We want a robot joint actuator in the catalogue for university labs and small robotics shops that build legs, humanoid limbs and light arms. They now bolt together a motor, a drive and a sensor bracket, and half of them never get to the walking part. So: one drum, slow and strong, with the motor, position sensing and drive electronics inside. Figure on 1,000 a year.

At the output it has to give 13 N m continuously at up to 258 rpm, which is 350 W, and 30 N m for a second or so in a jump. Continuous means bolted to a metal limb; on a bench in free air ten minutes will do. A typical leg is 200 mm long and hangs on the output alone, so allow 150 N at the foot, up to 50 mm in front of the output face, and a 100 N pull along the axis. People will sense the ground through motor current, so you must be able to push the leg back by hand. Play at the output under 20 arcmin. It should know the joint's angle at switch-on, without a homing run. Keep it under 110 mm across, 60 mm long and 1 kg.

Our limb plates are fixed: a 60 mm centring bore and eight M4 screws on an 85 mm circle. The driven link has three M3 screws on a 30 mm circle; if you need more to carry the torque, tell us where to drill. Supply is 48 V on an XT30 lead, from a bus with its own fuse and stop contactor, and control is by CAN or RS232. It's for dry indoor use, and it may go limp without power. A lab should be able to swap the electronics without opening the motor.

## Design

**What the leg asks of the joint**

- 13 N m at 258 rpm (27 rad/s) is 351 W. On a 0.2 m level lever it holds 6.6 kg.
- 30 N m is 150 N at the foot.
- That 150 N, 50 mm in front of the output face, also tips the output. No other bearing helps.
- Pushing back by hand rules out much gearing: the rotor's inertia reaches the leg multiplied by the ratio squared.

**Where the torque comes from**

| Option | At the brief's limits | Verdict |
|---|---|---|
| Direct drive | An 81 × 15 mm stator gives about 2.3 N m continuously. At 95 mm it gains (95/81)² = 1.38, so 13 N m takes 13/2.3/1.38 × 15 = 61 mm of core alone | too long |
| Small motor, 50:1 | The motor turns at 12,900 rpm, and inertia counts 2,500-fold | cannot feel the ground |
| One planetary stage, 6:1, in front of the motor | 15.5 mm of driver, 26.5 to the front wall, 25 for gears and bearings: 67 mm | too long |
| The same stage inside the stator | 53.3 mm, and 56.8 with the shroud | chosen |

An outer rotor puts the air gap at 81 mm and leaves a still 58 mm bore for the gears. The rotor's rim, 65 g of steel and 48 g of magnets about 43 mm out, has 2.1 × 10⁻⁴ kg m². Times 36, that feels like 0.19 kg at the foot.

**The gears in the bore**

Sun 16, planets 32, ring 80, module 0.6: 1 + 80/16 = 6. Three planets run 14.4 mm from the axis.

- At 30 N m each pin carries 30/(3 × 0.0144) = 694 N, so each mesh carries 347 N.
- Contact pressure at the sun comes to about 1,100 N/mm², so sun and planets are case-hardened.
- The sun is shifted +0.3, because 16 plain teeth would be undercut.
- A pin held only in the flange would see 694 × 5.6/6.28 = 620 N/mm² and tilt its planet. A cage on the far end would bring this to about 200 without play; with the 0.03 mm in its holes it is nearly 400.

The pins run on through the flange and stand 3 mm proud. They are the output's drive dowels, so the link needs three 4 mm holes on a 28.8 mm circle, midway between its M3 screws and more than 3 mm deep. Each tip carries 694/12.6 = 55 N/mm² in shear.

**An output that hangs on two thin rings**

Two 40 × 50 × 6 ball bearings straddle the planets, 18.9 mm apart. The foot's 150 N acts 55.9 mm ahead of the front one, which gives 593 N there and 443 N at the rear. The front bearing locates the carrier; the rear inner ring floats. Their outer rings are bonded with 0.03 mm of play, so growing aluminium neither frees nor pinches them.

The rotor runs in a 7 × 14 bearing in the flange and a 12 × 18 one in the stator hub, preloaded by a wave spring.

**Motor, and the way out for its heat**

There are 36 slots, 30 poles and a 0.4 mm gap. I estimate 9 mWb of flux linkage a phase. Then 8 A rms gives 1.5 × 15 × 0.009 × 11.3 = 2.3 N m, and 2.3 × 6 × 0.95 = 13 N m at the flange. About 20 A should give 31 N m. Rated speed should take 24.3 V of the 27.7 V a phase can have.

A warm phase has about 0.18 ohm, so copper loss is 3 × 8² × 0.18 = 35 W. This heat leaves through the hub, whose flange lies on the front wall, which lies on the limb. With all losses, 65 W over an estimated 1 W/K puts the bare case near 87 °C in a 22 °C room.

**Leads past a spinning cup**

The rotor closes the stator's rear, and the sun fills the centre. The three phase leads and two thermistor leads therefore go over the stator's front and down a groove in the housing wall. A stainless tongue shuts the groove. They turn in under the rear plate through a slot open to its rim, so nothing is threaded. Metal always parts them from the rotor.

**Driver and angle sensing**

The board lies under the rear plate. Its six transistors lose heat to a pedestal through a silicone pad. The encoder chip reads a magnet in the rotor's tail across 0.9 mm, which saves it a board and cable of its own.

**Pieces at 1,000 a year**

Most pieces are round with close seats, and the volume does not carry casting tools. The laminations, 43,000 a year, do carry a die.

| Piece | Material | Process and what it asks |
|---|---|---|
| Housing, retainer, rear plate, driver cover | 6061-T6, black anodised | turned and drilled, all but the retainer also milled; open from the ends |
| Stator hub | 6061-T6 | turned, milled; gear and bearing seats bored in line |
| Output flange | 6061-T6, clear anodised | turned, pin holes reamed |
| Planet cage, rotor disc | 7075-T6 | turned, milled |
| Sun, planets | 16MnCr5 | turned, hobbed, case-hardened, ground on seats; run-out for the hob |
| Ring gear | 42CrMo4 | turned, broached through, hardened, ground outside |
| Rotor yoke | S355, blackened | turned from tube |
| Laminations | M270-35A, 0.35 mm | stamped |
| Lead guard | stainless 304, 0.3 mm | laser-cut, bent, tumbled |
| Lead cover | 6061-T6, black anodised | milled |
| Coil insulator, thermal pad | PET, silicone | die-cut |
| Shroud | nylon PA12, black | laser-sintered, so it needs no tool |
| Board | FR4, 2 mm | etched, reflowed |

Bearings, pins, magnets, screws, labels, wire, coating powder and connectors are bought.

**Building against the magnets' pull**

1. Wind the stator, bond it on the hub with ring gear and rear carrier bearing inside, lay the leads, and test the winding.
2. Screw the hub into the housing from behind, with seven M2.5 outside the stator.
3. Put the complete carrier in from the front, its planets passing three scallops, and screw the retainer down.
4. Lower the rotor on a ram held by three M3 threads in its disc. A mandrel in the sun's end guides it through the front bearing; a screw in the same thread then clamps it there.
5. Fit the rear plate, bend the leads in, and fit lead cover, board and driver cover.
6. Stick two hot-surface labels on the shroud, slide it on from behind and screw it to the rear plate.

For a board swap, remove the shroud with its three screws, then four cover screws, two plugs and four board screws. The encoder then needs calibrating again.

**Check**

| Target | Verdict |
|---|---|
| 13 N m, 258 rpm, 350 W, continuous on a metal limb | to be tested; winding estimated at 114 °C under the shroud |
| Ten minutes in free air | to be tested; about 15 estimated without the shroud, which holds back up to 0.1 × 80 = 8 W of the 65 W: 15 × 57/65 = 13 with it |
| 30 N m for a second | to be tested; about 31 N m estimated, limited to 2 s |
| 150 N at the foot, 100 N pull | to be tested; bearing loads 593 and 443 N |
| Pushed back by hand | to be tested; friction not measured |
| Play under 20 arcmin | to be tested; teeth 0.04/14.4 rad = 10, needle bearings up to 5 |
| Angle at switch-on | missed in part: known within one sixth of a turn |
| Under 110 × 60 mm | to be checked: 105 × 56.8 mm as modelled, over shroud and dowels; the second sensor has yet to fit in what is left |
| Under 1 kg | to be tested; about 0.95 kg estimated without the second sensor |
| Limb and link patterns | met: a 59.95 mm spigot for the 60 mm bore, eight M4 on 85 mm, three M3 on 30 mm; if the limb plate is thicker than 2.2 mm, the link needs a boss that reaches in through its 60 mm bore |
| 48 V on XT30, CAN or RS232 | sockets met: an XT30, and five pins for CAN and RS232; control to be tested |
| Board swap | met as modelled; to be checked again with the second sensor's plug |
| 1,000 a year | not costed |

**Too hot to hold, and unsure which sixth it stands in**

- A joint that swings more than 60° needs a reference move, as a stored turn count is wrong once the limp leg is moved. A second absolute sensor must read the output itself, and may cost length. Where it sits, how its leads get past the rotor to the board, and whether the 3.2 mm left are enough have still to be worked out.
- The case gets too hot to touch at full load, and so does the limb plate beside it. A nylon shroud, 3 mm off the drum and 2 mm off the driver cover, keeps hands off the case, and two hot-surface marks on it warn of the plate. The shroud hampers cooling: I estimate that it takes 0.1 W/K from the 1 W/K there was. Then 65/0.9 = 72 K puts the case near 94 °C, the winding near 114 °C and the shroud itself near 60 °C. Winding, shroud and limb plate have to be measured at full load. Nothing covers the plate itself: the buyer has still to be asked whether the limb can carry a guard.
- The shroud is cut away round the plugs, and fingers can reach hot metal there. The 36 mm cut-out needs a cover that leaves room for the plugs alone, which isn't drawn yet. Until then, let the joint cool before pulling them.

The model that follows has no second sensor yet. That, the cut-out and the measurements at full load hold up its release.

Trade-offs I accept:
- The connector window is open, so dust and water get in: the joint is for dry rooms only, as the brief has it.
- There is no brake and no cable passage through the middle.
- Limb screws may enter 5.5 mm at most, since the hub's flange lies behind the wall. Link screws may enter 5 mm at most; at 5.25 mm they meet the cage's screws.

design.py (build123d, millimetres) builds the pieces and their assembly, and ends with product, the parts list, where each made piece names the folder of its shop programs. Its other words: bodies: what moves as one, the first standing still; joins: how the copies of a body hold; joints: a tree, each at 0 in the pose drawn; flexible: thin and springy; couples: gears, screws, belts and cables; cables: drawn only; order: each copy with the way it comes from, and how far; show: about six seconds of the product at work; planet: wheels on a carrier; part_of: the larger machine; in_place: wound, tied or threaded where it sits; yearly: how many are made in a year; spec: the ratings, loads, sizes and flows of such a product; drives: what moves each axis; tools: tool points with their payload. Part 1 of 2:

FILE: design.py
"""Pancake robot joint actuator, 48 V, 350 W: outer-rotor motor, 6:1 planetary stage inside the stator, encoder and driver."""
import math

from build123d import *


# Levels above the table, on which the shroud stands
COVER_Z = 3.5  # back of the driver cover
SEAM_Z = 20  # housing on rear plate
PLATE_Z = 19  # rear plate on driver cover
FACE_Z = 51.5  # mounting face
RETAINER_Z = 53.5
FLANGE_Z = 53.75  # output face

# Edges and fits
EDGE = 0.2  # broken edge
LEAD_IN = 0.4  # on bores, seats and spigots
SLIP = 0.05  # off a spigot's diameter
BOND = 0.06  # off a diameter that is bonded with epoxy
RETAINED = 0.03  # play of a seat that is bonded with retaining compound
PIN_PRESS = 0.03  # off the reamed holes of the planet pins
BALL_PRESS, CUP_PRESS = 0.01, 0.02  # on the rotor's journal, and on needle cups and the dowel
FLOAT, CAGE_FLOAT = 0.01, 0.02  # play of a bearing ring that must slide along its seat
TAKE_UP = 0.3  # under a bearing's clamp, more than the tolerance on its width
RETAINER_TAKE_UP = 0.15  # the retainer's rim lands on the housing before the ring can dish
PLATE_SLIP = 0.1  # off the rear plate's spigot
THREADS = {2: (0.4, 1.6, 2.2), 2.5: (0.45, 2.05, 2.7), 3: (0.5, 2.5, 3.4), 4: (0.7, 3.3, 4.5)}  # pitch, tap drill, clearance hole
MOUTH = 0.4  # a tapped hole's chamfer, over its diameter
DRILL_POINT = 140  # degrees
SUNK_HEADS = {2: (3.8, 1.3), 2.5: (4.7, 1.5)}  # DIN 7991 head and key
SUNK = 0.05  # a countersunk head lies this far under its face

# Bearings: bore, outside, width, inner ring's outside, outer ring's inside
CARRIER_BEARING = (40, 50, 6, 43, 47)  # 6708
FRONT_BEARING = (7, 14, 5, 9, 12)  # 687
REAR_BEARING = (12, 18, 4, 13.9, 16.2)  # 6701
NEEDLE_BEARING = (4, 8, 8)  # HK0408
CARRIER_SEAT_D, CARRIER_BORE_D, CARRIER_W = CARRIER_BEARING[:3]
# Carrier and rotor are each located by their front bearing; one ring of their rear bearing floats
# The thin rings of the 6708s are bonded, not pressed: they grow with their aluminium seats, and are neither loose nor pinched when hot
FLANGE_SEAT_D, CAGE_SEAT_D, OUTER_SEAT_D = CARRIER_SEAT_D - RETAINED, CARRIER_SEAT_D - CAGE_FLOAT, CARRIER_BORE_D + RETAINED
FRONT_SEAT_D, REAR_SEAT_D, JOURNAL_D = FRONT_BEARING[1] + RETAINED, REAR_BEARING[1] + FLOAT, REAR_BEARING[0] + BALL_PRESS
NEEDLE_SEAT_D = NEEDLE_BEARING[1] - CUP_PRESS
CARRIER_LIP_D = 48  # shoulders on the outer rings
UPPER_BEARING_Z = 44.9
CLAMP_Z = UPPER_BEARING_Z + CARRIER_W
LOWER_BEARING_Z = 26
FRONT_BEARING_Z = 46
REAR_BEARING_Z = 24.2
SPRING_D, SPRING_BORE_D, SPRING_T, WAVES, SPRING_GAP = 17.6, 15.2, 0.25, 3, 10  # wave spring on the rotor's rear bearing; its gap in degrees
SPRING_FREE, SPRING_FITTED = 1.6, 0.6  # 16 N of preload once the bearings' play is taken up

# Housing
DRUM_D = 96
DRUM_BORE_D = 92
WALL_Z = 45.5  # inside of the front wall
LIP_D, LIP_Z = 53.6, 43.9  # the bearing's seat hangs under the wall, and shuts the ring gear and its keys in
HUB_PILOT_D, HUB_PILOT_Z = 91.6, 43
RECESS_D, RECESS_Z = 60, CLAMP_Z - RETAINER_TAKE_UP
MOUNT_PCD, MOUNT_COUNT, MOUNT_M = 85, 8, 4
MOUNT_PITCH = 360 / MOUNT_COUNT
POCKET_FROM_D, POCKET_D, POCKET_Z = 59, 90, 49.5
WIDE_RIB, NARROW_RIB = 5.8, 3.3
RIB_FROM, RIB_TO = 33.5, 41.5  # the ribs' straight length, from the axis
RIB_FOOT, RIB_HEAD = 1.9, 2.2  # how far each side flares at the recess and at the rim
POCKET_R, FOOT_R = 1.6, 5
RADIAL_Z, RADIAL_COUNT, RADIAL_M, RADIAL_L = 22.2, 8, 2, 5
RADIAL_ANGLE = MOUNT_PITCH / 2

# Retainer
RETAINER_D, RETAINER_BORE_D = RECESS_D - SLIP, 43
RETAINER_RELIEF = 0.3  # clear of the bearing's seal
RETAINER_PCD, RETAINER_COUNT, RETAINER_ANGLE = 54.4, 3, -22.5
RETAINER_M, RETAINER_L = 2.5, 8

# Planetary stage, 1 + 80 / 16 = 6 to 1
MODULE, PRESSURE_ANGLE, SHIFT, BACKLASH = 0.6, 20, 0.3, 0.02  # 10 arcmin at the flange
SUN_TEETH, PLANET_TEETH, PLANETS = 16, 32, 3
RING_TEETH = SUN_TEETH + 2 * PLANET_TEETH
RATIO = 1 + RING_TEETH / SUN_TEETH
PIN_R = MODULE * (SUN_TEETH + PLANET_TEETH) / 2
SUN_D = MODULE * (SUN_TEETH + 2 + 2 * SHIFT)
PLANET_D = MODULE * (PLANET_TEETH + 2 - 2 * SHIFT)
PLANET_Z, PLANET_W = 33.4, 10
PLANET_WAY_D = PLANET_D + 0.6  # scallops in the housing's lip: the whole carrier comes out at the front
RING_D, RING_BORE_D, RING_Z, RING_W = 54, 46.7, 32.1, 11.7  # its back face shuts the lower bearing in
RING_ROOT_D = MODULE * (RING_TEETH + 2.5 - 2 * SHIFT)
KEY_D, KEY_L, KEY_COUNT = 2, 6, 3  # ISO 8734 pins, as keys and as the hub's dowel
DOWEL_L = 5
WASHER_D, WASHER_T, END_PLAY = 12, 0.5, 0.1

# Output flange and planet cage
OUTPUT_ANGLE = -12
FLANGE_D = 42.5
FLANGE_BACK_Z = PLANET_Z + PLANET_W + END_PLAY + WASHER_T
FLANGE_LIP_D = 12.2
PIN_D, PIN_L, PIN_PROUD = 4, 30, 3  # ground h6, as the needles' race
PIN_ANGLES = [OUTPUT_ANGLE + k * 360 / PLANETS for k in range(PLANETS)]
PIN_HOLE_D = PIN_D - PIN_PRESS
OUTPUT_PCD, OUTPUT_M = 30, 3
OUTPUT_HOLE_ANGLE = 180 / PLANETS
CAGE_Z = FLANGE_Z + PIN_PROUD - PIN_L
CAGE_FLOOR_Z = PLANET_Z - END_PLAY - WASHER_T
CAGE_BORE_D, CAGE_POCKET_D = 22, 21.2
CAGE_PIN_HOLE_D = 4.03
CAGE_SCREW_Z, CAGE_SCREW_L, CAGE_COUNTERBORE_D = 32.5, 16, 6

# Stator hub
HUB_Z, HUB_FLOOR_Z, HUB_FLANGE_Z = REAR_BEARING_Z, 25.7, 43.8
HUB_SHOULDER_D = 59.6
HUB_RELIEF_D, HUB_RELIEF_Z = 57.6, 44.9  # clear of the retainer's screws
HUB_BOSS_D, HUB_BOSS_Z, HUB_LIP_D = 21, 29.8, 15
HUB_PCD, HUB_M, HUB_SCREW_L, HUB_THREAD = 86, 2.5, 5, 4.1  # the screws pass outside the stator, and go in under the narrow ribs
HUB_DOWEL_R, HUB_DOWEL_ANGLE = 35, 0  # under a wide rib
HUB_DOWEL_HOLE_D, DOWEL_SEAT_D = 2.2, KEY_D - CUP_PRESS  # the pilot centres the hub, and the dowel only clocks it
HUB_FLAT = 28.3  # from the axis; it clocks the stator

# Motor, 36 slots and 30 poles
STATOR_D, STATOR_BORE_D, STATOR_YOKE_D = 81, 58, 61.4
STACK_Z, SHEET_T, SHEETS = 26.3, 0.35, 43
STACK_L = SHEET_T * SHEETS
SLOTS, TOOTH_W, SHOE_R, SLOT_MOUTH, SLOT_R = 36, 2.8, 39.6, 2, 0.3
COAT, COAT_FROM_D, COAT_D = 0.15, 60, 80.6  # epoxy in the slots and on both ends of the stack
TURNS, STRANDS, WIRE_D = 10, 4, 0.45  # flyer-wound; the 40 wires fill 53 % of a coil's side
COIL_FROM, COIL_TO, COIL_GAP = 30.9, 39.4, 0.2
FILM_T = 0.25  # between the coils and the hub's flange
POLES, AIR_GAP, MAGNET_W, MAGNET_L = 30, 0.4, 7.2, 15
YOKE_D, YOKE_BORE_D, YOKE_Z = 89.4, 85.8, 24.6
YOKE_LIP_D, YOKE_LIP_Z = 84.4, 25.2  # the disc's rim is bonded in the bore, and shut in between this lip and the magnets

# Rotor disc and sun shaft
TAIL_D, TAIL_Z = 11, 15
WEB_Z, WEB_T, WEB_D = 21.2, 1.5, 84
WEB_PAD_D, WEB_PAD_Z = 30, 23.6
JACK_PCD, JACK_COUNT, JACK_M = 22, 3, 3  # threads for the ram that lowers and draws the rotor
DISC_BORE_D = 82
FINGER_H, FINGER_PLAY = 2.5, 0.2  # the fingers lengthen the yoke's seat, and space and drive the magnets
WINDOW_D, WINDOW_PCD, WINDOWS = 16, 56, 6
DISC_SHOULDER_D, DISC_NOSE_D = 13.6, 11.8
SUN_Z, SUN_W = 32.9, 11
SHAFT_D = FRONT_BEARING[0] - FLOAT
STUB_SEAT_D, STUB_FLOOR_Z, STUB_Z = 8, 23, 18.5  # the sun's stub is bonded in the disc, whose nose bears no standing stress
HEX_AF, HEX_L = 7, 4.8  # a hexagon on the stub's end drives
COLLAR_D = 8.2  # under the teeth's roots, so that the hob runs out
SHAFT_END_Z = FRONT_BEARING_Z + FRONT_BEARING[2] - TAKE_UP
SHAFT_SCREW_M, SHAFT_SCREW_L, SHAFT_HEAD_D, SHAFT_HEAD_H = 4, 5, 8, 0.9
SHAFT_THREAD = 6.2
SENSOR_MAGNET_D, SENSOR_MAGNET_H = 8, 3  # the steel stub behind it takes part of its field

# The leads' way: over the guard, down between its tongue and the wall, and in under the rear plate, so that metal always parts them from the rotor
LEAD_ANGLE = 123
STATOR_ANGLE = LEAD_ANGLE + 180 / SLOTS
PHASE_D, SENSE_D, LEAD_BEND = 1.5, 0.6, 4.5
GAP_FROM, GAP_W, GAP_R = 31, 14, 3.2  # in the hub's flange
NOTCH_FROM, NOTCH_TO, NOTCH_W, NOTCH_R, NOTCH_Z = 35.5, 45.6, 11, 3.2, 47  # in the front wall
GROOVE_D, GROOVE_R, GROOVE_SWEEP = 94.2, 5, 3  # in the drum's wall
GUARD_T, GUARD_STRIP, GUARD_SPREAD, GUARD_RELIEF = 0.3, 4.4, 20, 1
TONGUE_X, TONGUE_W, TONGUE_BEND = YOKE_D / 2 + 0.5, 12.8, 2
GUARD_M, GUARD_SCREW_L, GUARD_HEAD_D, GUARD_HEAD_H = 2, 3, 4, 0.5
DIMPLE_D, DIMPLE_DEPTH = 2.6, 1.6  # in the front wall, for the tips of the guard's screws
GUARD_ANGLES = [LEAD_ANGLE - GUARD_SPREAD, LEAD_ANGLE + GUARD_SPREAD]
HUB_SCREW_ANGLES = [a for a in ((k + 0.5) * MOUNT_PITCH for k in range(MOUNT_COUNT)) if abs(a - LEAD_ANGLE) > GUARD_SPREAD]
ARCH_Z = HUB_FLANGE_Z - GUARD_T - TONGUE_BEND
RUN_Z = 17.5  # the leads' middles under the rear plate
TONGUE_Z = RUN_Z + LEAD_BEND
SPIGOT_FLAT, SPIGOT_FLAT_Z = TONGUE_X - 0.05, TONGUE_Z - 0.5  # holds the tongue's end off the rotor
PASS_FROM, PASS_W, PASS_R = 43.6, 9, 2.2  # in the rear plate, open to its rim: nothing is threaded through
DUCT_TO, DUCT_W, DUCT_Z = 46.8, 11, 16.5  # through the lead cover and the driver cover's wall
CAP_Z, CAP_SPREAD, CAP_PLAY = 15.5, 17, 0.1  # the lead cover
CAP_PCD, CAP_M, CAP_SCREW_L = 88.6, 2, 8

# Rear plate and driver cover
PLATE_TOP_Z, SPIGOT_Z, SPIGOT_BORE_D, PLATE_HOLE_D = 20.5, 24, 85.2, 13
PLATE_EDGE = 0.5
COVER_D = 76
COVER_BORE_D, COVER_FLOOR = 73, 1.5
PORT_ANGLE, PORT_W, PORT_Z = -57, 22.6, 2
BOSSES, BOSS_PCD, BOSS_M = 4, 64.4, 2.5
BOARD_SCREW_ANGLE, COVER_SCREW_ANGLE = -4, 13  # in the board's frame
BOARD_SCREW_L, COVER_SCREW_L = 8, 16
BOSS_FROM, BOSS_W, BOSS_R = 28.4, 16.4, 3
POST_W, POST_BLEND = 7, 3.2
PEDESTAL_X, PEDESTAL_Y = 7.3, (-11.7, 13)  # takes the transistors' heat

# Driver board; places on it are in its own frame
BOARD_D, BOARD_Z, BOARD_T = 72, 11, 2
BOARD_TOP_Z = BOARD_Z + BOARD_T
BOARD_ANGLE = 69
BOARD_CUT, BOARD_PLAY, BOARD_R = (8.5, 21.5), 0.6, 1  # the corner left out for the leads
CAN_D, CAN_L, CAN_PITCH, CAN_LEAD_D, CAN_HOLE_D = 8, 12, 3.5, 0.6, 0.8  # the bus capacitor
CAN_AT, CAN_REACH, CAN_RISE = (7.3, -24.3), 3, 1  # it lies in a second cut: its holes' middle, from them to its foot, its axis over the board
POWER_ANGLE = -66 - BOARD_ANGLE
POWER_MOUTH = 37.4  # from the axis
PLUG_H, PLUG_L, PLUG_REACH, PLUG_WALL = 5.2, 9, 13.1, 0.6  # XT30PW and MR30PW: body, and mouth to solder legs
LEG_D, LEG_HOLE_D, PEG_D, PEG_HOLE_D, PEG_REACH = 1.6, 1.9, 0.8, 1, 10
POWER_W, POWER_PINS, POWER_PEGS, POWER_EARS = 10.2, (-2.5, 2.5), 11, 13.2  # XT30
PHASE_W, PHASE_PINS, PHASE_PEGS, PHASE_EARS = 11.5, (-3.5, 0, 3.5), 13, 14.4  # MR30
PHASE_AT = (17, -2.2)  # the middle leg, between the upper and lower transistors
PHASE_PLUG_L = 7.5
SIGNAL_MOUTH, SIGNAL_OFFSET, SIGNAL_PINS = 33.5, 7.3, 5  # JST SH, square to the port and at the board's edge; it takes an SHR-05V-S-B plug, which has grips
SENSE_AT, SENSE_PINS = (2.5, 25), 2  # JST SH, its mouth
SH_L, SH_H, SH_PLUG_L = 4.25, 2.9, 2
FET_L, FET_W, FET_H, FET_PITCH, FET_ROW = 5.9, 5.15, 1, 6.6, 5.6
CHIP_L, CHIP_W, CHIP_H = 4.4, 5, 1.1  # the encoder
PAD_L, PAD_W, PAD_T, PAD_SQUEEZE, PAD_SLOT = 19, 18, 1.5, 0.25, (11, 4)
PEDESTAL_Z = BOARD_TOP_Z + FET_H + PAD_T - PAD_SQUEEZE

# Shroud: it keeps hands off the hot case, and its screws lie deep in its posts
SHROUD_D, SHROUD_BORE_D, SHROUD_FLOOR = 105, 102, 1.5
SHROUD_Z, SHROUD_TOP_Z = 0, 49.5  # air passes between its rim and the limb plate
SHROUD_ANGLES, SHROUD_M, SHROUD_SCREW_L = (45, 180, 270), 2, 8  # on the circle of the lead cover's screws, and as deep
SHROUD_POST_D, SHROUD_HEAD_BORE_D, SHROUD_HOLE_D = 7, 4.4, 2.6
SHROUD_RIBS, SHROUD_RIB_W, SHROUD_RIB_GAP = 8, 2, 0.3  # they hold a squeezed wall off the drum
SHROUD_CUT_FROM, SHROUD_CUT_W = 39, 36  # room for fingers round the plugs
LABEL_W, LABEL_T, LABEL_Z, LABEL_ANGLES = 20, 0.1, 27.5, (45, 225)

UP = (Align.CENTER, Align.CENTER, Align.MIN)
DOWN = (Align.CENTER, Align.CENTER, Align.MAX)


def polar(radius, angle, across=0):
    """The point at that radius and angle, moved across the ray to its left."""
    c, s = math.cos(math.radians(angle)), math.sin(math.radians(angle))
    return radius * c - across * s, radius * s + across * c


def ring_of(count, first=0):
    return [first + k * 360 / count for k in range(count)]


def at(level, angle=0, radius=0, across=0):
    """A place at that level and radius, with its x axis pointing outward."""
    return Location((*polar(radius, angle, across), level), (0, 0, angle))


def chamfered(corners):
    """(diameter, level) points of a turned outline; a third number chamfers that corner."""
    points = []
    for k, (d, z, *size) in enumerate(corners):
        for other in (corners[k - 1], corners[(k + 1) % len(corners)]) if size else ():
            share = size[0] / math.hypot((other[0] - d) / 2, other[1] - z)
            points.append((d + (other[0] - d) * share, z + (other[1] - z) * share))
        points += [] if size else [(d, z)]
    return points


def half_section(corners, datum=0):
    """The sketch of a turned piece whose own z = 0 lies at the level datum."""
    with BuildSketch(Plane.XZ) as sketch:
        Polygon(*[(d / 2, z - datum) for d, z in chamfered(corners)], align=None)
    return sketch.sketch


def point_length(d):
    return d / 2 / math.tan(math.radians(DRILL_POINT / 2))


def drilled_depth(m, thread):
    """Depth of the tap drill's full diameter under a blind thread."""
    return thread + 1.6 * THREADS[m][0]


def blind_tap(m, thread):
    """The room of a blind tapped hole, going down from z = 0."""
    core, deep = THREADS[m][1], drilled_depth(m, thread)
    with BuildPart() as hole:
        revolve(half_section([(0, 0), (m + MOUTH, 0), (m, -MOUTH / 2), (m, -thread), (core, -thread), (core, -deep), (0, -deep - point_length(core))]), Axis.Z)
    return hole.part


def sunk_hole(m, above=0):
    """Radius, countersink radius and cone of a hole for a countersunk screw, starting so far above the face."""
    return dict(radius=THREADS[m][2] / 2, counter_sink_radius=SUNK_HEADS[m][0] / 2 + SUNK + above, counter_sink_angle=90)


def radial_place(angle, level, radius):
    """A place on the drum with its z axis pointing outward."""
    return at(level, angle, radius) * Rot(0, 90, 0)


def flank(teeth, shift, thinning, radii):
    """(radius, half angle) along an involute tooth; under the base circle the flank is radial."""
    pitch, alpha = MODULE * teeth / 2, math.radians(PRESSURE_ANGLE)
    involute = lambda r: math.tan(a := math.acos(min(pitch * math.cos(alpha) / r, 1))) - a
    half = (MODULE * (math.pi / 2 + 2 * shift * math.tan(alpha)) - thinning) / 2 / pitch + involute(pitch)
    return [(r, math.degrees(half - involute(r))) for r in radii]


def toothed(teeth, shift, thinning, root_d, tip_d):
    """The outline of a spur wheel with a tooth on +x; two arcs follow each involute."""
    start = max(root_d, MODULE * teeth * math.cos(math.radians(PRESSURE_ANGLE))) / 2
    side = flank(teeth, shift, thinning, [start + (tip_d / 2 - start) * share for share in (0, 0.12, 0.3, 0.65, 1)])
    foot, tip, step = side[0][1], side[-1][1], 360 / teeth
    with BuildLine() as tooth:
        for way in (-1, 1):
            points = [polar(r, way * half) for r, half in side]
            ThreePointArc(*points[:3])
            ThreePointArc(*points[2:])
            if start > root_d / 2:
                Line(polar(root_d / 2, way * foot), points[0])
        CenterArc((0, 0), tip_d / 2, -tip, 2 * tip)
        CenterArc((0, 0), root_d / 2, foot, step - 2 * foot)
    with BuildSketch() as sketch:
        make_face([edge.rotate(Axis.Z, a) for a in ring_of(teeth) for edge in tooth.edges()])
    return sketch.sketch


def pocket_outline():
    """One face pocket, between the wide rib on +x and the next narrow rib; it runs in under the retainer's edge."""
    sides = []
    for angle, way, rib in ((0, 1, WIDE_RIB), (MOUNT_PITCH / 2, -1, NARROW_RIB)):
        head, foot = rib / 2 + RIB_HEAD, rib / 2 + RIB_FOOT
        along = (math.sqrt((POCKET_FROM_D / 2) ** 2 - foot**2), RIB_FROM, RIB_TO, math.sqrt((POCKET_D / 2) ** 2 - head**2))
        sides.append([polar(s, angle, way * t) for s, t in zip(along, (foot, rib / 2, rib / 2, head))])
    with BuildSketch() as sketch:
        with BuildLine():
            for side in sides:
                Polyline(*side)
            ThreePointArc(sides[0][3], polar(POCKET_D / 2, MOUNT_PITCH / 4), sides[1][3])
            ThreePointArc(sides[0][0], polar(POCKET_FROM_D / 2, MOUNT_PITCH / 4 + 1), sides[1][0])
        make_face()
        fillet(vertices().filter_by(lambda v: not RIB_FROM < math.hypot(v.X, v.Y) < RIB_TO), POCKET_R)
        fillet(vertices().filter_by(lambda v: RIB_FROM < math.hypot(v.X, v.Y) < RIB_FROM + 1), FOOT_R)
    return sketch.sketch


def groove_outline():
    """The leads' groove in the housing wall, on +x."""
    with BuildSketch() as sketch:
        SlotArc(Edge.make_circle(GROOVE_D / 2 - GROOVE_R, start_angle=-GROOVE_SWEEP, end_angle=GROOVE_SWEEP), 2 * GROOVE_R)
    return sketch.sketch


def bay(start, end, width, corner, across=0):
    """A rounded rectangle along +x."""
    with BuildSketch() as sketch:
        with Locations(((start + end) / 2, across)):
            RectangleRounded(end - start, width, corner)
    return sketch.sketch


DOWEL_DEPTH = 2 * KEY_D  # in the front wall; the drill's point stays clear of the mounting face
DOWEL_DRILL_D, DOWEL_DRILLED = 1.9, DOWEL_DEPTH + 0.6


def notch_outline():
    return bay(NOTCH_FROM, NOTCH_TO, NOTCH_W, NOTCH_R)


def make_housing():
    face, wall, lip = FACE_Z - SEAM_Z, WALL_Z - SEAM_Z, LIP_Z - SEAM_Z
    with BuildPart() as housing:
        revolve(half_section([(DRUM_D, SEAM_Z, EDGE / 2), (DRUM_D, FACE_Z, 1.5 * EDGE), (RECESS_D, FACE_Z, EDGE / 2), (RECESS_D, RECESS_Z),
                              (OUTER_SEAT_D, RECESS_Z, 1.5 * EDGE), (OUTER_SEAT_D, UPPER_BEARING_Z), (CARRIER_LIP_D, UPPER_BEARING_Z), (CARRIER_LIP_D, LIP_Z), (LIP_D, LIP_Z), (LIP_D, WALL_Z),
                              (HUB_PILOT_D, WALL_Z), (HUB_PILOT_D, HUB_PILOT_Z), (DRUM_BORE_D, HUB_PILOT_Z - LEAD_IN), (DRUM_BORE_D, SEAM_Z, LEAD_IN)], SEAM_Z), Axis.Z)
        pocket = pocket_outline()
        with BuildSketch(Plane.XY.offset(face)):
            with PolarLocations(0, MOUNT_COUNT):
                add([pocket, pocket.mirror(Plane.XZ)])
        extrude(amount=POCKET_Z - FACE_Z, mode=Mode.SUBTRACT)
        with Locations([at(face, a, MOUNT_PCD / 2) for a in ring_of(MOUNT_COUNT)]):
            CounterSinkHole(MOUNT_M / 2, (MOUNT_M + MOUTH) / 2, FACE_Z - LIP_Z, 90)
        with Locations([at(RECESS_Z - SEAM_Z, a, RETAINER_PCD / 2) for a in ring_of(RETAINER_COUNT, RETAINER_ANGLE)]):
            CounterSinkHole(RETAINER_M / 2, (RETAINER_M + MOUTH) / 2, RECESS_Z - LIP_Z + 1, 90)
        with Locations([radial_place(a, RADIAL_Z - SEAM_Z, DRUM_D / 2 + EDGE) for a in ring_of(RADIAL_COUNT, RADIAL_ANGLE)]):
            CounterSinkHole(depth=RADIAL_L, **sunk_hole(RADIAL_M, EDGE))
        with Locations([at(lip, a, PIN_R) for a in PIN_ANGLES]):
            Cylinder(PLANET_WAY_D / 2, UPPER_BEARING_Z - LIP_Z, align=UP, mode=Mode.SUBTRACT)
        # screws and dowel of the stator hub
        with Locations([at(wall, a, HUB_PCD / 2) * Rot(180, 0, 0) for a in HUB_SCREW_ANGLES]):
            add(blind_tap(HUB_M, HUB_THREAD), mode=Mode.SUBTRACT)
        with Locations(at(wall, HUB_DOWEL_ANGLE, HUB_DOWEL_R)):
            Cylinder(DOWEL_SEAT_D / 2, DOWEL_DRILLED, align=UP, mode=Mode.SUBTRACT)
        # the leads' groove and notch, and room for the guard's screws
        with BuildSketch():
            add(groove_outline(), rotation=LEAD_ANGLE)
        extrude(amount=wall, mode=Mode.SUBTRACT)
        with BuildSketch(Plane.XY.offset(wall)):
            add(notch_outline(), rotation=LEAD_ANGLE)
        extrude(amount=NOTCH_Z - WALL_Z, mode=Mode.SUBTRACT)
        with Locations([at(wall, a, HUB_PCD / 2) for a in GUARD_ANGLES]):
            Cylinder(DIMPLE_D / 2, DIMPLE_DEPTH, align=UP, mode=Mode.SUBTRACT)
    return housing.part


def make_retainer():
    with BuildPart() as retainer:
        revolve(half_section([(RETAINER_D, CLAMP_Z, 1.5 * EDGE), (RETAINER_D, RETAINER_Z, EDGE / 2), (RETAINER_BORE_D, RETAINER_Z, EDGE / 2), (RETAINER_BORE_D, CLAMP_Z + RETAINER_RELIEF),
                              (CARRIER_LIP_D, CLAMP_Z + RETAINER_RELIEF), (CARRIER_LIP_D, CLAMP_Z, EDGE / 2)], CLAMP_Z), Axis.Z)
        with Locations([at(RETAINER_Z - CLAMP_Z, a, RETAINER_PCD / 2) for a in ring_of(RETAINER_COUNT)]):
            CounterSinkHole(**sunk_hole(RETAINER_M))
    return retainer.part


def make_output_flange():
    top = FLANGE_Z - FLANGE_BACK_Z
    with BuildPart() as flange:
        revolve(half_section([(FLANGE_SEAT_D, FLANGE_BACK_Z, LEAD_IN), (FLANGE_SEAT_D, CLAMP_Z), (FLANGE_D, CLAMP_Z), (FLANGE_D, FLANGE_Z, EDGE), (FRONT_SEAT_D, FLANGE_Z, EDGE),
                              (FRONT_SEAT_D, FRONT_BEARING_Z), (FLANGE_LIP_D, FRONT_BEARING_Z), (FLANGE_LIP_D, FLANGE_BACK_Z, LEAD_IN)], FLANGE_BACK_Z), Axis.Z)
        with Locations([at(top, a, PIN_R) for a in ring_of(PLANETS)]):
            CounterSinkHole(PIN_HOLE_D / 2, PIN_D / 2 + EDGE / 2, counter_sink_angle=90)
        # tapped through: the driven link's screws take the upper half, the cage's the lower
        with Locations([at(top, a, OUTPUT_PCD / 2) for a in ring_of(PLANETS, OUTPUT_HOLE_ANGLE)]):
            CounterSinkHole(OUTPUT_M / 2, (OUTPUT_M + MOUTH) / 2, counter_sink_angle=90)
    return flange.part


CAGE_SHOULDER_Z = CAGE_FLOOR_Z + 0.2  # clear of the lower bearing
CAGE_RECESS_D = CARRIER_SEAT_D + 0.2  # clear of the flange: the pins locate the cage


def cage_pocket():
    """A planet's room, open outward along +x."""
    with BuildSketch() as sketch:
        with Locations((PIN_R + FLANGE_D / 4, 0)):
            SlotCenterToCenter(FLANGE_D / 2, CAGE_POCKET_D)
    return sketch.sketch


def make_planet_cage():  # its three posts are screwed to the flange, and their rims back up the upper bearing's inner ring
    with BuildPart() as cage:
        revolve(half_section([(CAGE_SEAT_D, CAGE_Z, LEAD_IN), (CAGE_SEAT_D, CAGE_SHOULDER_Z), (FLANGE_D, CAGE_SHOULDER_Z), (FLANGE_D, UPPER_BEARING_Z), (CAGE_RECESS_D, UPPER_BEARING_Z, 1.5 * EDGE),
                              (CAGE_RECESS_D, FLANGE_BACK_Z), (CAGE_BORE_D, FLANGE_BACK_Z), (CAGE_BORE_D, CAGE_Z, EDGE)], CAGE_Z), Axis.Z)
        with BuildSketch(Plane.XY.offset(CAGE_FLOOR_Z - CAGE_Z)):
            with PolarLocations(0, PLANETS):
                add(cage_pocket())
        extrude(amount=UPPER_BEARING_Z - CAGE_FLOOR_Z, mode=Mode.SUBTRACT)
        with Locations([at(CAGE_FLOOR_Z - CAGE_Z, a, PIN_R) for a in ring_of(PLANETS)]):
            CounterSinkHole(CAGE_PIN_HOLE_D / 2, CAGE_PIN_HOLE_D / 2 + 1.5 * EDGE, counter_sink_angle=90)
        with Locations([at(0, a, OUTPUT_PCD / 2) * Rot(180, 0, 0) for a in ring_of(PLANETS, OUTPUT_HOLE_ANGLE)]):
            CounterBoreHole(THREADS[OUTPUT_M][2] / 2, CAGE_COUNTERBORE_D / 2, CAGE_SCREW_Z - CAGE_Z)
    return cage.part


def make_planet():
    with BuildPart() as planet:
        extrude(toothed(PLANET_TEETH, -SHIFT, BACKLASH, PLANET_D - 4.5 * MODULE, PLANET_D), PLANET_W, dir=(0, 0, 1))
        revolve(half_section([(PLANET_D + 0.1, 0, 1.5 * EDGE), (PLANET_D + 0.1, PLANET_W, 1.5 * EDGE), (NEEDLE_SEAT_D, PLANET_W, LEAD_IN), (NEEDLE_SEAT_D, 0, LEAD_IN)]), Axis.Z, mode=Mode.INTERSECT)
    return planet.part


STUB_D = STUB_SEAT_D - RETAINED


def hexagon(flats, d):
    """A hexagon whose corners are turned off to that diameter."""
    with BuildSketch() as sketch:
        RegularPolygon(flats / 2, 6, major_radius=False)
        Circle(d / 2, mode=Mode.INTERSECT)
    return sketch.sketch


def make_sun_shaft():
    with BuildPart() as sun:
        extrude(toothed(SUN_TEETH, SHIFT, BACKLASH, SUN_D - 4.5 * MODULE, SUN_D), SUN_W, dir=(0, 0, 1))
        revolve(half_section([(0, 0), (SUN_D + 0.1, 0, 1.5 * EDGE), (SUN_D + 0.1, SUN_W, 1.5 * EDGE), (0, SUN_W)]), Axis.Z, mode=Mode.INTERSECT)
        revolve(half_section([(0, STUB_Z), (STUB_D, STUB_Z, 2 * LEAD_IN), (STUB_D, SUN_Z), (COLLAR_D, SUN_Z), (COLLAR_D, FRONT_BEARING_Z),
                              (SHAFT_D, FRONT_BEARING_Z), (SHAFT_D, SHAFT_END_Z, LEAD_IN), (0, SHAFT_END_Z)], SUN_Z), Axis.Z)
        with Locations((0, 0, SHAFT_END_Z - SUN_Z)):
            add(blind_tap(SHAFT_SCREW_M, SHAFT_THREAD), mode=Mode.SUBTRACT)
        with BuildSketch(Plane.XY.offset(STUB_Z - SUN_Z)):
            Circle(SUN_D / 2)
            RegularPolygon((HEX_AF - RETAINED) / 2, 6, major_radius=False, mode=Mode.SUBTRACT)
        extrude(amount=HEX_L, mode=Mode.SUBTRACT)
    return sun.part


RING_ANGLE = OUTPUT_ANGLE + 180 / RING_TEETH
KEY_Z = RING_Z + RING_W - KEY_L


def make_ring_gear():
    with BuildPart() as ring:
        revolve(half_section([(RING_D - RETAINED, 0, LEAD_IN), (RING_D - RETAINED, RING_W, EDGE), (RING_BORE_D, RING_W, 1.5 * EDGE), (RING_BORE_D, 0, EDGE)]), Axis.Z)
        extrude(toothed(RING_TEETH, -SHIFT, -BACKLASH, RING_BORE_D - 2 * EDGE, RING_ROOT_D), RING_W, dir=(0, 0, 1), mode=Mode.SUBTRACT)
        with Locations([at(RING_W, a, RING_D / 2) for a in ring_of(KEY_COUNT)]):
            Cylinder((KEY_D + BOND) / 2, KEY_L, align=DOWN, mode=Mode.SUBTRACT)
    return ring.part


STACK_TOP_Z = STACK_Z + STACK_L
HUB_D, HUB_FLANGE_D = STATOR_BORE_D - BOND, HUB_PILOT_D - SLIP
REAR_TOP_Z = REAR_BEARING_Z + REAR_BEARING[2]
REAR_LIP_Z = REAR_TOP_Z + SPRING_FITTED


def gap_outline():
    return bay(GAP_FROM, DRUM_D / 2 + 2 * GAP_R, GAP_W, GAP_R)


def make_stator_hub():  # also the gearbox's case; its flange lies on the whole front wall, and leads the winding's heat there
    flange = HUB_FLANGE_Z - HUB_Z
    with BuildPart() as hub:
        revolve(half_section([(HUB_D, HUB_Z, 2 * LEAD_IN), (HUB_D, STACK_TOP_Z), (HUB_SHOULDER_D, STACK_TOP_Z), (HUB_SHOULDER_D, HUB_FLANGE_Z), (HUB_FLANGE_D, HUB_FLANGE_Z), (HUB_FLANGE_D, WALL_Z, 1.5 * EDGE),
                              (HUB_RELIEF_D, WALL_Z, EDGE), (HUB_RELIEF_D, HUB_RELIEF_Z), (RING_D, HUB_RELIEF_Z, LEAD_IN), (RING_D, RING_Z), (OUTER_SEAT_D, RING_Z, LEAD_IN), (OUTER_SEAT_D, LOWER_BEARING_Z),
                              (CARRIER_LIP_D, LOWER_BEARING_Z), (CARRIER_LIP_D, HUB_FLOOR_Z), (HUB_BOSS_D, HUB_FLOOR_Z), (HUB_BOSS_D, HUB_BOSS_Z), (HUB_LIP_D, HUB_BOSS_Z), (HUB_LIP_D, REAR_LIP_Z),
                              (REAR_SEAT_D, REAR_LIP_Z), (REAR_SEAT_D, HUB_Z, LEAD_IN)], HUB_Z), Axis.Z)
        with Locations(at(0, STATOR_ANGLE, HUB_FLAT)):
            Box(10, 30, STACK_TOP_Z - HUB_Z, align=(Align.MIN, Align.CENTER, Align.MIN), mode=Mode.SUBTRACT)
        with BuildSketch(Plane.XY.offset(flange)):
            add(gap_outline(), rotation=LEAD_ANGLE)
        extrude(amount=WALL_Z - HUB_FLANGE_Z, mode=Mode.SUBTRACT)
        with Locations([at(KEY_Z - HUB_Z, a, RING_D / 2) for a in ring_of(KEY_COUNT, RING_ANGLE)]):
            Cylinder((KEY_D + BOND) / 2, WALL_Z - KEY_Z, align=UP, mode=Mode.SUBTRACT)
        with Locations([at(flange, a, HUB_PCD / 2) * Rot(180, 0, 0) for a in HUB_SCREW_ANGLES]):
            CounterSinkHole(**sunk_hole(HUB_M))
        with Locations([at(flange, a, HUB_PCD / 2) for a in GUARD_ANGLES]):
            Hole(GUARD_M / 2)
        with Locations(at(flange, HUB_DOWEL_ANGLE, HUB_DOWEL_R)):
            Hole(HUB_DOWEL_HOLE_D / 2)
    return hub.part


def slot_corners():
    """(x, y, radius) round the stator slot that follows the tooth on +x; its mouth runs out past the rim."""
    half = 180 / SLOTS
    mouth = (SHOE_R - SLOT_MOUTH / 2 * math.sin(math.radians(half))) / math.cos(math.radians(half))
    root = math.sqrt((STATOR_YOKE_D / 2) ** 2 - (TOOTH_W / 2) ** 2)
    side = lambda tooth, way: [(*polar(root, tooth, way * TOOTH_W / 2), SLOT_R), (*polar(SHOE_R, tooth, way * TOOTH_W / 2), SLOT_R),
                               (*polar(mouth, half, -way * SLOT_MOUTH / 2), 0), (*polar(STATOR_D / 2 + 0.5, half, -way * SLOT_MOUTH / 2), 0)]
    return side(0, 1) + side(2 * half, -1)[::-1]


BORE_FLAT = HUB_FLAT + BOND / 2


def lamination_outline():
    with BuildSketch() as slot:
        Polygon(*[c[:2] for c in slot_corners()], align=None)
        fillet([v for v in vertices() if any(r and math.dist((x, y), (v.X, v.Y)) < 0.01 for x, y, r in slot_corners())], SLOT_R)
    with BuildSketch() as bore:
        Circle(STATOR_BORE_D / 2)
        split(bisect_by=Plane.YZ.offset(BORE_FLAT), keep=Keep.BOTTOM)
    with BuildSketch() as sketch:
        Circle(STATOR_D / 2)
        add(bore.sketch, mode=Mode.SUBTRACT)
        with PolarLocations(0, SLOTS):
            add(slot.sketch, mode=Mode.SUBTRACT)
    return sketch.sketch


def make_lamination():
    with BuildPart() as sheet:
        extrude(lamination_outline(), SHEET_T, dir=(0, 0, 1))
    return sheet.part


def make_stator_coat():  # z = 0 under the stack; bore, rim and the hub's shoulder are masked
    with BuildSketch() as lined:
        Polygon(*[c[:2] for c in slot_corners()], align=None)
        offset(amount=-COAT, kind=Kind.INTERSECTION)
    with BuildPart() as coat:
        with BuildSketch(Plane.XY.offset(-COAT)):
            Circle(COAT_D / 2)
            Circle(COAT_FROM_D / 2, mode=Mode.SUBTRACT)
            with PolarLocations(0, SLOTS):
                add(lined.sketch, mode=Mode.SUBTRACT)
        extrude(amount=STACK_L + 2 * COAT)
        extrude(lamination_outline(), STACK_L, dir=(0, 0, 1), mode=Mode.SUBTRACT)
    return coat.part


def coil_build(reach):
    """How far a coil stands off the bare tooth, in the slot and at both ends, so far from the axis."""
    return reach * math.tan(math.pi / SLOTS) - (COIL_GAP + TOOTH_W) / 2


def make_coil():  # round the tooth on +x, about the stack's middle
    with BuildPart() as coil:
        for reach in (COIL_FROM, COIL_TO):
            with BuildSketch(Plane.YZ.offset(reach)):
                RectangleRounded(TOOTH_W + 2 * coil_build(reach), STACK_L + 2 * coil_build(reach), coil_build(reach))
        loft(ruled=True)
        Box(STATOR_D, TOOTH_W + 2 * COAT, STACK_L + 2 * COAT, mode=Mode.SUBTRACT)
    return coil.part


def film_outline():
    with BuildSketch() as sketch:
        Circle(COAT_D / 2)
        Circle(COAT_FROM_D / 2, mode=Mode.SUBTRACT)
        Rectangle(COAT_D, GAP_W, align=(Align.MIN, Align.CENTER), mode=Mode.SUBTRACT)
    return sketch.sketch


def make_coil_insulator():  # open on +x for the leads
    with BuildPart() as film:
        extrude(film_outline(), FILM_T, dir=(0, 0, 1))
    return film.part


BEAD_D, BEAD_L = 1.2, 1.6


def make_thermistor():
    with BuildPart() as bead:
        Box(BEAD_L, BEAD_D, BEAD_D, align=UP)
        fillet(edges(), BEAD_D / 3)
    return bead.part


BEND_X = TONGUE_X - TONGUE_BEND


def guard_outline(reach):
    """The guard's strip in the flat, with the tongue running out along +x to reach."""
    with BuildSketch() as sketch:
        SlotArc(Edge.make_circle(HUB_PCD / 2, start_angle=-GUARD_SPREAD, end_angle=GUARD_SPREAD), GUARD_STRIP)
        with Locations((BEND_X - GUARD_RELIEF / 2, 0)):
            Rectangle(GUARD_STRIP, TONGUE_W + 2 * GUARD_RELIEF, align=(Align.MIN, Align.CENTER), mode=Mode.SUBTRACT)
            Rectangle(reach - BEND_X + GUARD_RELIEF / 2, TONGUE_W, align=(Align.MIN, Align.CENTER))
        with Locations(*[polar(HUB_PCD / 2, a) for a in (-GUARD_SPREAD, GUARD_SPREAD)]):
            Circle(THREADS[GUARD_M][2] / 2, mode=Mode.SUBTRACT)
    return sketch.sketch


def make_lead_guard():  # z = 0 under its strip; the tongue's edges lie against the drum's bore, and shut the groove
    with BuildPart() as guard:
        extrude(guard_outline(BEND_X), GUARD_T, dir=(0, 0, 1))
        with BuildSketch(Plane.XZ):
            with Locations((BEND_X, -TONGUE_BEND)):
                Circle(TONGUE_BEND + GUARD_T)
                Circle(TONGUE_BEND, mode=Mode.SUBTRACT)
                Rectangle(2 * TONGUE_BEND, 2 * TONGUE_BEND, align=Align.MIN, mode=Mode.INTERSECT)
            with Locations((TONGUE_X, -TONGUE_BEND)):
                Rectangle(GUARD_T, ARCH_Z - TONGUE_Z, align=(Align.MIN, Align.MAX))
        extrude(amount=TONGUE_W / 2, both=True)
    return guard.part


def cap_outline():
    inner = COVER_D + 2 * CAP_PLAY
    with BuildSketch() as sketch:
        SlotArc(Edge.make_circle((DRUM_D + inner) / 4, start_angle=-CAP_SPREAD, end_angle=CAP_SPREAD), (DRUM_D - inner) / 2)
    return sketch.sketch


def duct_outline():
    return bay(COVER_D / 2 - 2 * PASS_R, DUCT_TO, DUCT_W, PASS_R)


CAP_TOP_Z = SEAM_Z - CAP_PLAY


def make_lead_cover():  # on the far side, under the rear plate; its lip shuts the plate's pass and locates it
    with BuildPart() as cap:
        extrude(cap_outline(), CAP_TOP_Z - CAP_Z, dir=(0, 0, 1))
        with BuildSketch(Plane.XY.offset(PLATE_Z - CAP_Z)):
            add(cap_outline())
            with Locations((DUCT_TO, 0)):
                Rectangle(PASS_W, PASS_W - CAP_PLAY, align=(Align.MIN, Align.CENTER), mode=Mode.SUBTRACT)
        extrude(amount=CAP_TOP_Z - PLATE_Z, mode=Mode.SUBTRACT)
        with BuildSketch(Plane.XY.offset(DUCT_Z - CAP_Z)):
            add(duct_outline())
        extrude(amount=PLATE_Z - DUCT_Z, mode=Mode.SUBTRACT)
        with Locations([at(0, a, CAP_PCD / 2) * Rot(180, 0, 0) for a in (-CAP_SPREAD, CAP_SPREAD)]):
            CounterSinkHole(**sunk_hole(CAP_M))
    return cap.part


WEB_TOP_Z, FINGER_Z = WEB_Z + WEB_T, STACK_Z + FINGER_H
DISC_SEAT_D, MAGNET_POCKET_D = YOKE_BORE_D - BOND, SENSOR_MAGNET_D + 0.1


def make_rotor_disc():
    with BuildPart() as disc:
        revolve(half_section([(TAIL_D, TAIL_Z, EDGE), (TAIL_D, WEB_Z), (WEB_D, WEB_Z, LEAD_IN), (WEB_D, YOKE_LIP_Z), (DISC_SEAT_D, YOKE_LIP_Z, EDGE), (DISC_SEAT_D, FINGER_Z),
                              (DISC_BORE_D, FINGER_Z), (DISC_BORE_D, WEB_TOP_Z), (WEB_PAD_D, WEB_TOP_Z), (WEB_PAD_D, WEB_PAD_Z), (DISC_SHOULDER_D, WEB_PAD_Z),
                              (DISC_SHOULDER_D, REAR_BEARING_Z), (JOURNAL_D, REAR_BEARING_Z), (JOURNAL_D, REAR_TOP_Z), (DISC_NOSE_D, REAR_TOP_Z), (DISC_NOSE_D, SUN_Z, 1.5 * EDGE),
                              (STUB_SEAT_D, SUN_Z, 1.5 * EDGE), (STUB_SEAT_D, STUB_FLOOR_Z), (0, STUB_FLOOR_Z), (0, TAIL_Z + SENSOR_MAGNET_H), (MAGNET_POCKET_D, TAIL_Z + SENSOR_MAGNET_H),
                              (MAGNET_POCKET_D, TAIL_Z, 1.5 * EDGE)], TAIL_Z), Axis.Z)
        extrude(hexagon(HEX_AF, STUB_SEAT_D), STUB_FLOOR_Z - TAIL_Z, dir=(0, 0, 1), mode=Mode.SUBTRACT)
        with Locations([at(STACK_Z - TAIL_Z, a, DISC_BORE_D / 2) for a in ring_of(POLES)]):
            Box(6, MAGNET_W + FINGER_PLAY, FINGER_H, align=UP, mode=Mode.SUBTRACT)
        with PolarLocations(WINDOW_PCD / 2, WINDOWS):
            Hole(WINDOW_D / 2)
        with Locations([at(WEB_PAD_Z - TAIL_Z, a, JACK_PCD / 2) for a in ring_of(JACK_COUNT)]):
            CounterSinkHole(JACK_M / 2, (JACK_M + MOUTH) / 2, counter_sink_angle=90)
    return disc.part


def make_rotor_yoke():
    with BuildPart() as yoke:
        revolve(half_section([(YOKE_D, YOKE_Z, EDGE), (YOKE_D, STACK_TOP_Z, LEAD_IN), (YOKE_BORE_D, STACK_TOP_Z, LEAD_IN), (YOKE_BORE_D, YOKE_LIP_Z), (YOKE_LIP_D, YOKE_LIP_Z), (YOKE_LIP_D, YOKE_Z, EDGE / 2)], YOKE_Z), Axis.Z)
    return yoke.part


def make_rotor_magnet():  # on +x
    with BuildPart() as magnet:
        with BuildSketch():
            Circle((YOKE_BORE_D - BOND) / 2)
            Circle(STATOR_D / 2 + AIR_GAP, mode=Mode.SUBTRACT)
            Rectangle(YOKE_D, MAGNET_W, align=(Align.MIN, Align.CENTER), mode=Mode.INTERSECT)
        extrude(amount=MAGNET_L)
    return magnet.part


SPIGOT_D, BOSS_D = DRUM_BORE_D - PLATE_SLIP, COVER_BORE_D - 0.1
BOSS_ANGLE = BOARD_ANGLE + (BOARD_SCREW_ANGLE + COVER_SCREW_ANGLE) / 2
BOSS_HOLE_ANGLES = [a for first in (BOARD_SCREW_ANGLE, COVER_SCREW_ANGLE) for a in ring_of(BOSSES, BOARD_ANGLE + first)]


def boss_outline():
    return bay(BOSS_FROM, DRUM_D / 2 - 6, BOSS_W, BOSS_R)


def pedestal_outline():
    return bay(PEDESTAL_X, DRUM_D / 2 - 6, PEDESTAL_Y[1] - PEDESTAL_Y[0], BOSS_R, sum(PEDESTAL_Y) / 2)


def pass_outline():
    return bay(PASS_FROM, DRUM_D / 2 + 3 * PASS_R, PASS_W, PASS_R)


def make_rear_plate():
    with BuildPart() as plate:
        # four bosses carry the board and centre the cover, and a pedestal meets the thermal pad
        with BuildSketch():
            with PolarLocations(0, BOSSES, BOSS_ANGLE):
                add(boss_outline())
        extrude(amount=PLATE_Z - BOARD_TOP_Z)
        with BuildSketch(Plane.XY.offset(PEDESTAL_Z - BOARD_TOP_Z)):
            add(pedestal_outline(), rotation=BOARD_ANGLE)
        extrude(amount=PLATE_Z - PEDESTAL_Z)
        revolve(half_section([(0, BOARD_TOP_Z), (BOSS_D, BOARD_TOP_Z, LEAD_IN), (BOSS_D, PLATE_Z), (0, PLATE_Z)], BOARD_TOP_Z), Axis.Z, mode=Mode.INTERSECT)
        revolve(half_section([(PLATE_HOLE_D, PLATE_Z), (DRUM_D, PLATE_Z, PLATE_EDGE), (DRUM_D, SEAM_Z, EDGE / 2), (SPIGOT_D, SEAM_Z), (SPIGOT_D, SPIGOT_Z, LEAD_IN), (SPIGOT_BORE_D, SPIGOT_Z, EDGE),
                              (SPIGOT_BORE_D, PLATE_TOP_Z), (PLATE_HOLE_D, PLATE_TOP_Z, EDGE)], BOARD_TOP_Z), Axis.Z)
        with Locations([at(0, a, BOSS_PCD / 2) * Rot(180, 0, 0) for a in BOSS_HOLE_ANGLES]):
            CounterSinkHole(BOSS_M / 2, (BOSS_M + MOUTH) / 2, counter_sink_angle=90)
        with Locations([radial_place(a, RADIAL_Z - BOARD_TOP_Z, SPIGOT_D / 2) for a in ring_of(RADIAL_COUNT, RADIAL_ANGLE)]):
            Hole(RADIAL_M / 2, RADIAL_L)
        # the leads' pass with its chamfer, the flat behind the guard's tongue, and the threads for lead cover and shroud
        with BuildSketch(Plane.XY.offset(PLATE_Z - BOARD_TOP_Z)) as mouth:
            add(pass_outline(), rotation=LEAD_ANGLE)
        extrude(amount=SPIGOT_Z - PLATE_Z, mode=Mode.SUBTRACT)
        extrude(mouth.sketch.moved(Pos(Z=LEAD_IN)), LEAD_IN, dir=(0, 0, -1), taper=-45, mode=Mode.SUBTRACT)
        with BuildSketch(Plane.XZ.rotated((0, 0, LEAD_ANGLE))):
            with Locations((SPIGOT_FLAT, SPIGOT_Z - BOARD_TOP_Z)):
                Polygon((-LEAD_IN, 0), (0, -LEAD_IN), (0, SPIGOT_FLAT_Z - SPIGOT_Z), (1, SPIGOT_FLAT_Z - SPIGOT_Z), (1, 0), align=None)
        extrude(amount=TONGUE_W, both=True, mode=Mode.SUBTRACT)
        with Locations([at(PLATE_Z - BOARD_TOP_Z, a, CAP_PCD / 2) * Rot(180, 0, 0) for a in (LEAD_ANGLE - CAP_SPREAD, LEAD_ANGLE + CAP_SPREAD, *SHROUD_ANGLES)]):
            CounterSinkHole(CAP_M / 2, (CAP_M + MOUTH) / 2, counter_sink_angle=90)
    return plate.part

def round_posts(diameter, grow, blend):
    """A circle less the cover's four screw posts, grown by grow, in the board's frame."""
    with BuildSketch() as sketch:
        Circle(diameter / 2)
        with PolarLocations(BOSS_PCD / 2 + POST_W, BOSSES, COVER_SCREW_ANGLE):
            SlotCenterToCenter(2 * POST_W, POST_W + 2 * grow, mode=Mode.SUBTRACT)
        fillet(vertices().filter_by(lambda v: abs(math.hypot(v.X, v.Y) - diameter / 2) < 0.01 and abs(v.Y) > 0.01), blend)
    return sketch.sketch


def make_driver_cover():
    with BuildPart() as cover:
        revolve(half_section([(0, COVER_Z), (COVER_D, COVER_Z, PLATE_EDGE), (COVER_D, PLATE_Z, EDGE), (COVER_BORE_D, PLATE_Z, LEAD_IN), (COVER_BORE_D, BOARD_TOP_Z), (0, BOARD_TOP_Z)], COVER_Z), Axis.Z)
        # hollowed round four screw posts
        with BuildSketch(Plane.XY.offset(COVER_FLOOR)):
            add(round_posts(COVER_BORE_D, 0, POST_BLEND), rotation=BOARD_ANGLE)
        extrude(amount=BOARD_TOP_Z - COVER_Z - COVER_FLOOR, mode=Mode.SUBTRACT)
        with Locations([at(0, a, BOSS_PCD / 2) * Rot(180, 0, 0) for a in ring_of(BOSSES, BOARD_ANGLE + COVER_SCREW_ANGLE)]):
            CounterSinkHole(**sunk_hole(BOSS_M))
        with Locations(at(PORT_Z, PORT_ANGLE, COVER_D / 2)):
            Box(10, PORT_W, PLATE_Z, align=UP, mode=Mode.SUBTRACT)
        # the leads come in from the lead cover
        with Locations(at(DUCT_Z - COVER_Z, LEAD_ANGLE, COVER_D / 2)):
            Box(10, DUCT_W, PLATE_Z, align=UP, mode=Mode.SUBTRACT)
    return cover.part


def make_shroud():
    with BuildPart() as shroud:
        revolve(half_section([(0, SHROUD_Z), (SHROUD_D, SHROUD_Z, 1), (SHROUD_D, SHROUD_TOP_Z, EDGE), (SHROUD_BORE_D, SHROUD_TOP_Z, EDGE),
                              (SHROUD_BORE_D, SHROUD_Z + SHROUD_FLOOR), (0, SHROUD_Z + SHROUD_FLOOR)], SHROUD_Z), Axis.Z)
        with Locations([at(SHROUD_FLOOR, a, DRUM_D / 2 + SHROUD_RIB_GAP) for a in ring_of(SHROUD_RIBS, RADIAL_ANGLE)]):
            Box((SHROUD_BORE_D - DRUM_D) / 2, SHROUD_RIB_W, SHROUD_TOP_Z - SHROUD_Z - SHROUD_FLOOR - 1, align=(Align.MIN, Align.CENTER, Align.MIN))
        # three posts stand on the rear plate
        with Locations([at(SHROUD_FLOOR, a, CAP_PCD / 2) for a in SHROUD_ANGLES]):
            Cylinder(SHROUD_POST_D / 2, PLATE_Z - SHROUD_Z - SHROUD_FLOOR, align=UP)
        with Locations([at(0, a, CAP_PCD / 2) * Rot(180, 0, 0) for a in SHROUD_ANGLES]):
            CounterBoreHole(SHROUD_HOLE_D / 2, SHROUD_HEAD_BORE_D / 2, CAP_Z - SHROUD_Z)
        with Locations(at(0, PORT_ANGLE, SHROUD_CUT_FROM)):
            Box(DRUM_D / 2, SHROUD_CUT_W, PLATE_Z - SHROUD_Z, align=(Align.MIN, Align.CENTER, Align.MIN), mode=Mode.SUBTRACT)
    return shroud.part


def make_warning_label():  # on +x, bent round the shroud
    with BuildPart() as label:
        with BuildSketch():
            Circle(SHROUD_D / 2 + LABEL_T)
            Circle(SHROUD_D / 2, mode=Mode.SUBTRACT)
            Rectangle(SHROUD_D, LABEL_W, align=(Align.MIN, Align.CENTER), mode=Mode.INTERSECT)
        extrude(amount=LABEL_W)
    return label.part


def board_outline():
    with BuildSketch() as sketch:
        add(round_posts(BOARD_D, BOARD_PLAY, POST_BLEND - BOARD_PLAY))
        with Locations(BOARD_CUT):
            RectangleRounded(BOARD_D / 2, BOARD_D / 2, 2 * BOARD_R, align=Align.MIN, mode=Mode.SUBTRACT)
        with Locations((CAN_AT[0] + CAN_REACH - BOARD_PLAY, CAN_AT[1] + CAN_D / 2 + BOARD_PLAY / 2)):
            RectangleRounded(BOARD_D / 2, BOARD_D / 2, BOARD_R, align=(Align.MIN, Align.MAX), mode=Mode.SUBTRACT)
    return sketch.sketch


# Places in the board's frame, z = 0 on its underside; a socket's mouth looks along its +x
POWER_PLACE = at(0, POWER_ANGLE, POWER_MOUTH - PLUG_REACH)
PHASE_PLACE = Location((*PHASE_AT, 0), (0, 0, 90))
SIGNAL_PLACE = at(0, PORT_ANGLE - BOARD_ANGLE, SIGNAL_MOUTH, SIGNAL_OFFSET)
SENSE_PLACE = Location((*SENSE_AT, 0))
CAN_PLACE = Location((*CAN_AT, 0))
FET_PLACES = [Location((PHASE_AT[0] + column * FET_PITCH, PHASE_AT[1] + row * FET_ROW, BOARD_T), (0, 0, -90)) for column in (-1, 0, 1) for row in (-1, 1)]


def make_driver_board():
    with BuildPart() as board:
        extrude(board_outline(), BOARD_T, dir=(0, 0, 1))
        with PolarLocations(BOSS_PCD / 2, BOSSES, BOARD_SCREW_ANGLE):
            Hole(THREADS[BOSS_M][2] / 2)
        for place, pins, pegs in ((POWER_PLACE, POWER_PINS, POWER_PEGS), (PHASE_PLACE, PHASE_PINS, PHASE_PEGS)):
            with Locations([place * Pos(0, y) for y in pins]):
                Hole(LEG_HOLE_D / 2)
            with Locations([place * Pos(PEG_REACH, way * pegs / 2) for way in (-1, 1)]):
                Hole(PEG_HOLE_D / 2)
        with Locations([CAN_PLACE * Pos(0, way * CAN_PITCH / 2) for way in (-1, 1)]):
            Hole(CAN_HOLE_D / 2)
    return board.part


def make_bus_capacitor():  # lying along +x, its leads bent down through the board; a bead of silicone holds it to the board's edge
    rise, bend = BOARD_T + CAN_RISE, 1.5 * CAN_LEAD_D
    with BuildPart() as can:
        with Locations(Location((CAN_REACH, 0, rise), (0, 90, 0))):
            Cylinder(CAN_D / 2, CAN_L, align=UP)
        fillet(edges().filter_by(GeomType.CIRCLE), 2 * EDGE)
        for y in (-CAN_PITCH / 2, CAN_PITCH / 2):
            with BuildLine() as way:
                FilletPolyline((0, y, -0.7), (0, y, rise), (CAN_REACH + 1, y, rise), radius=bend)
            with BuildSketch(Plane((0, y, -0.7))):
                Circle(CAN_LEAD_D / 2)
            sweep(path=way.wire())
    return can.part


def make_thermal_pad():  # its slot clears the phase socket's legs
    with BuildPart() as pad:
        with BuildSketch():
            RectangleRounded(PAD_L, PAD_W, BOSS_R)
            RectangleRounded(*PAD_SLOT, BOARD_R, mode=Mode.SUBTRACT)
        extrude(amount=PAD_T)
    return pad.part


def keyed_shroud(width, inset, reach):
    """The section of an XT30 or MR30 shroud, which hangs under z = 0; two cut corners key it."""
    with BuildSketch(Plane.YZ.offset(reach)) as sketch:
        with Locations((0, -PLUG_H / 2)):
            Rectangle(width - 2 * inset, PLUG_H - 2 * inset)
        keyed, square = vertices().group_by(Axis.X)[-1], vertices().group_by(Axis.X)[0]
        chamfer(keyed, 1) if inset else fillet([*keyed, *square], 0.7)
    return sketch.sketch


SHROUD_DEPTH, EAR_L, EAR_H, CONTACT_D = 6.5, 2, 3.3, 2


def angle_socket(width, pins, pegs, ears):
    """The nylon body of a right-angle power socket."""
    with BuildPart() as body:
        extrude(keyed_shroud(width, 0, PLUG_REACH), PLUG_L, dir=(-1, 0, 0))
        with Locations((PEG_REACH, 0)):
            Box(EAR_L, ears, EAR_H, align=DOWN)
        extrude(keyed_shroud(width, PLUG_WALL, PLUG_REACH), SHROUD_DEPTH, dir=(-1, 0, 0), mode=Mode.SUBTRACT)
        with Locations(*[(PEG_REACH, way * pegs / 2) for way in (-1, 1)]):
            Cylinder(PEG_D / 2, BOARD_T + 0.5, align=UP)
        with Locations([Location((0, y, -PLUG_H / 2), (0, 90, 0)) for y in pins]):
            Hole(CONTACT_D / 2, PLUG_REACH)
    return body.part


def make_power_socket():
    return angle_socket(POWER_W, POWER_PINS, POWER_PEGS, POWER_EARS)


def make_phase_socket():
    return angle_socket(PHASE_W, PHASE_PINS, PHASE_PEGS, PHASE_EARS)


def make_contact():
    """A split 2 mm pin with its solder leg."""
    tip = PLUG_REACH - 0.8
    with BuildPart() as contact:
        with BuildSketch(Plane.YZ.offset(-CONTACT_D / 2)):
            with Locations((0, -PLUG_H / 2)):
                Circle(CONTACT_D / 2)
        extrude(amount=tip + CONTACT_D / 2)
        fillet(edges().sort_by(Axis.X)[-1], 0.6)
        with Locations((0, 0, -PLUG_H / 2)):
            Cylinder(LEG_D / 2, PLUG_H / 2 + BOARD_T + 0.7, align=UP)
        with Locations(*[Location((tip, 0, -PLUG_H / 2), (a, 0, 0)) for a in (45, -45)]):
            Box(6, 0.25, 2 * CONTACT_D, mode=Mode.SUBTRACT)
    return contact.part
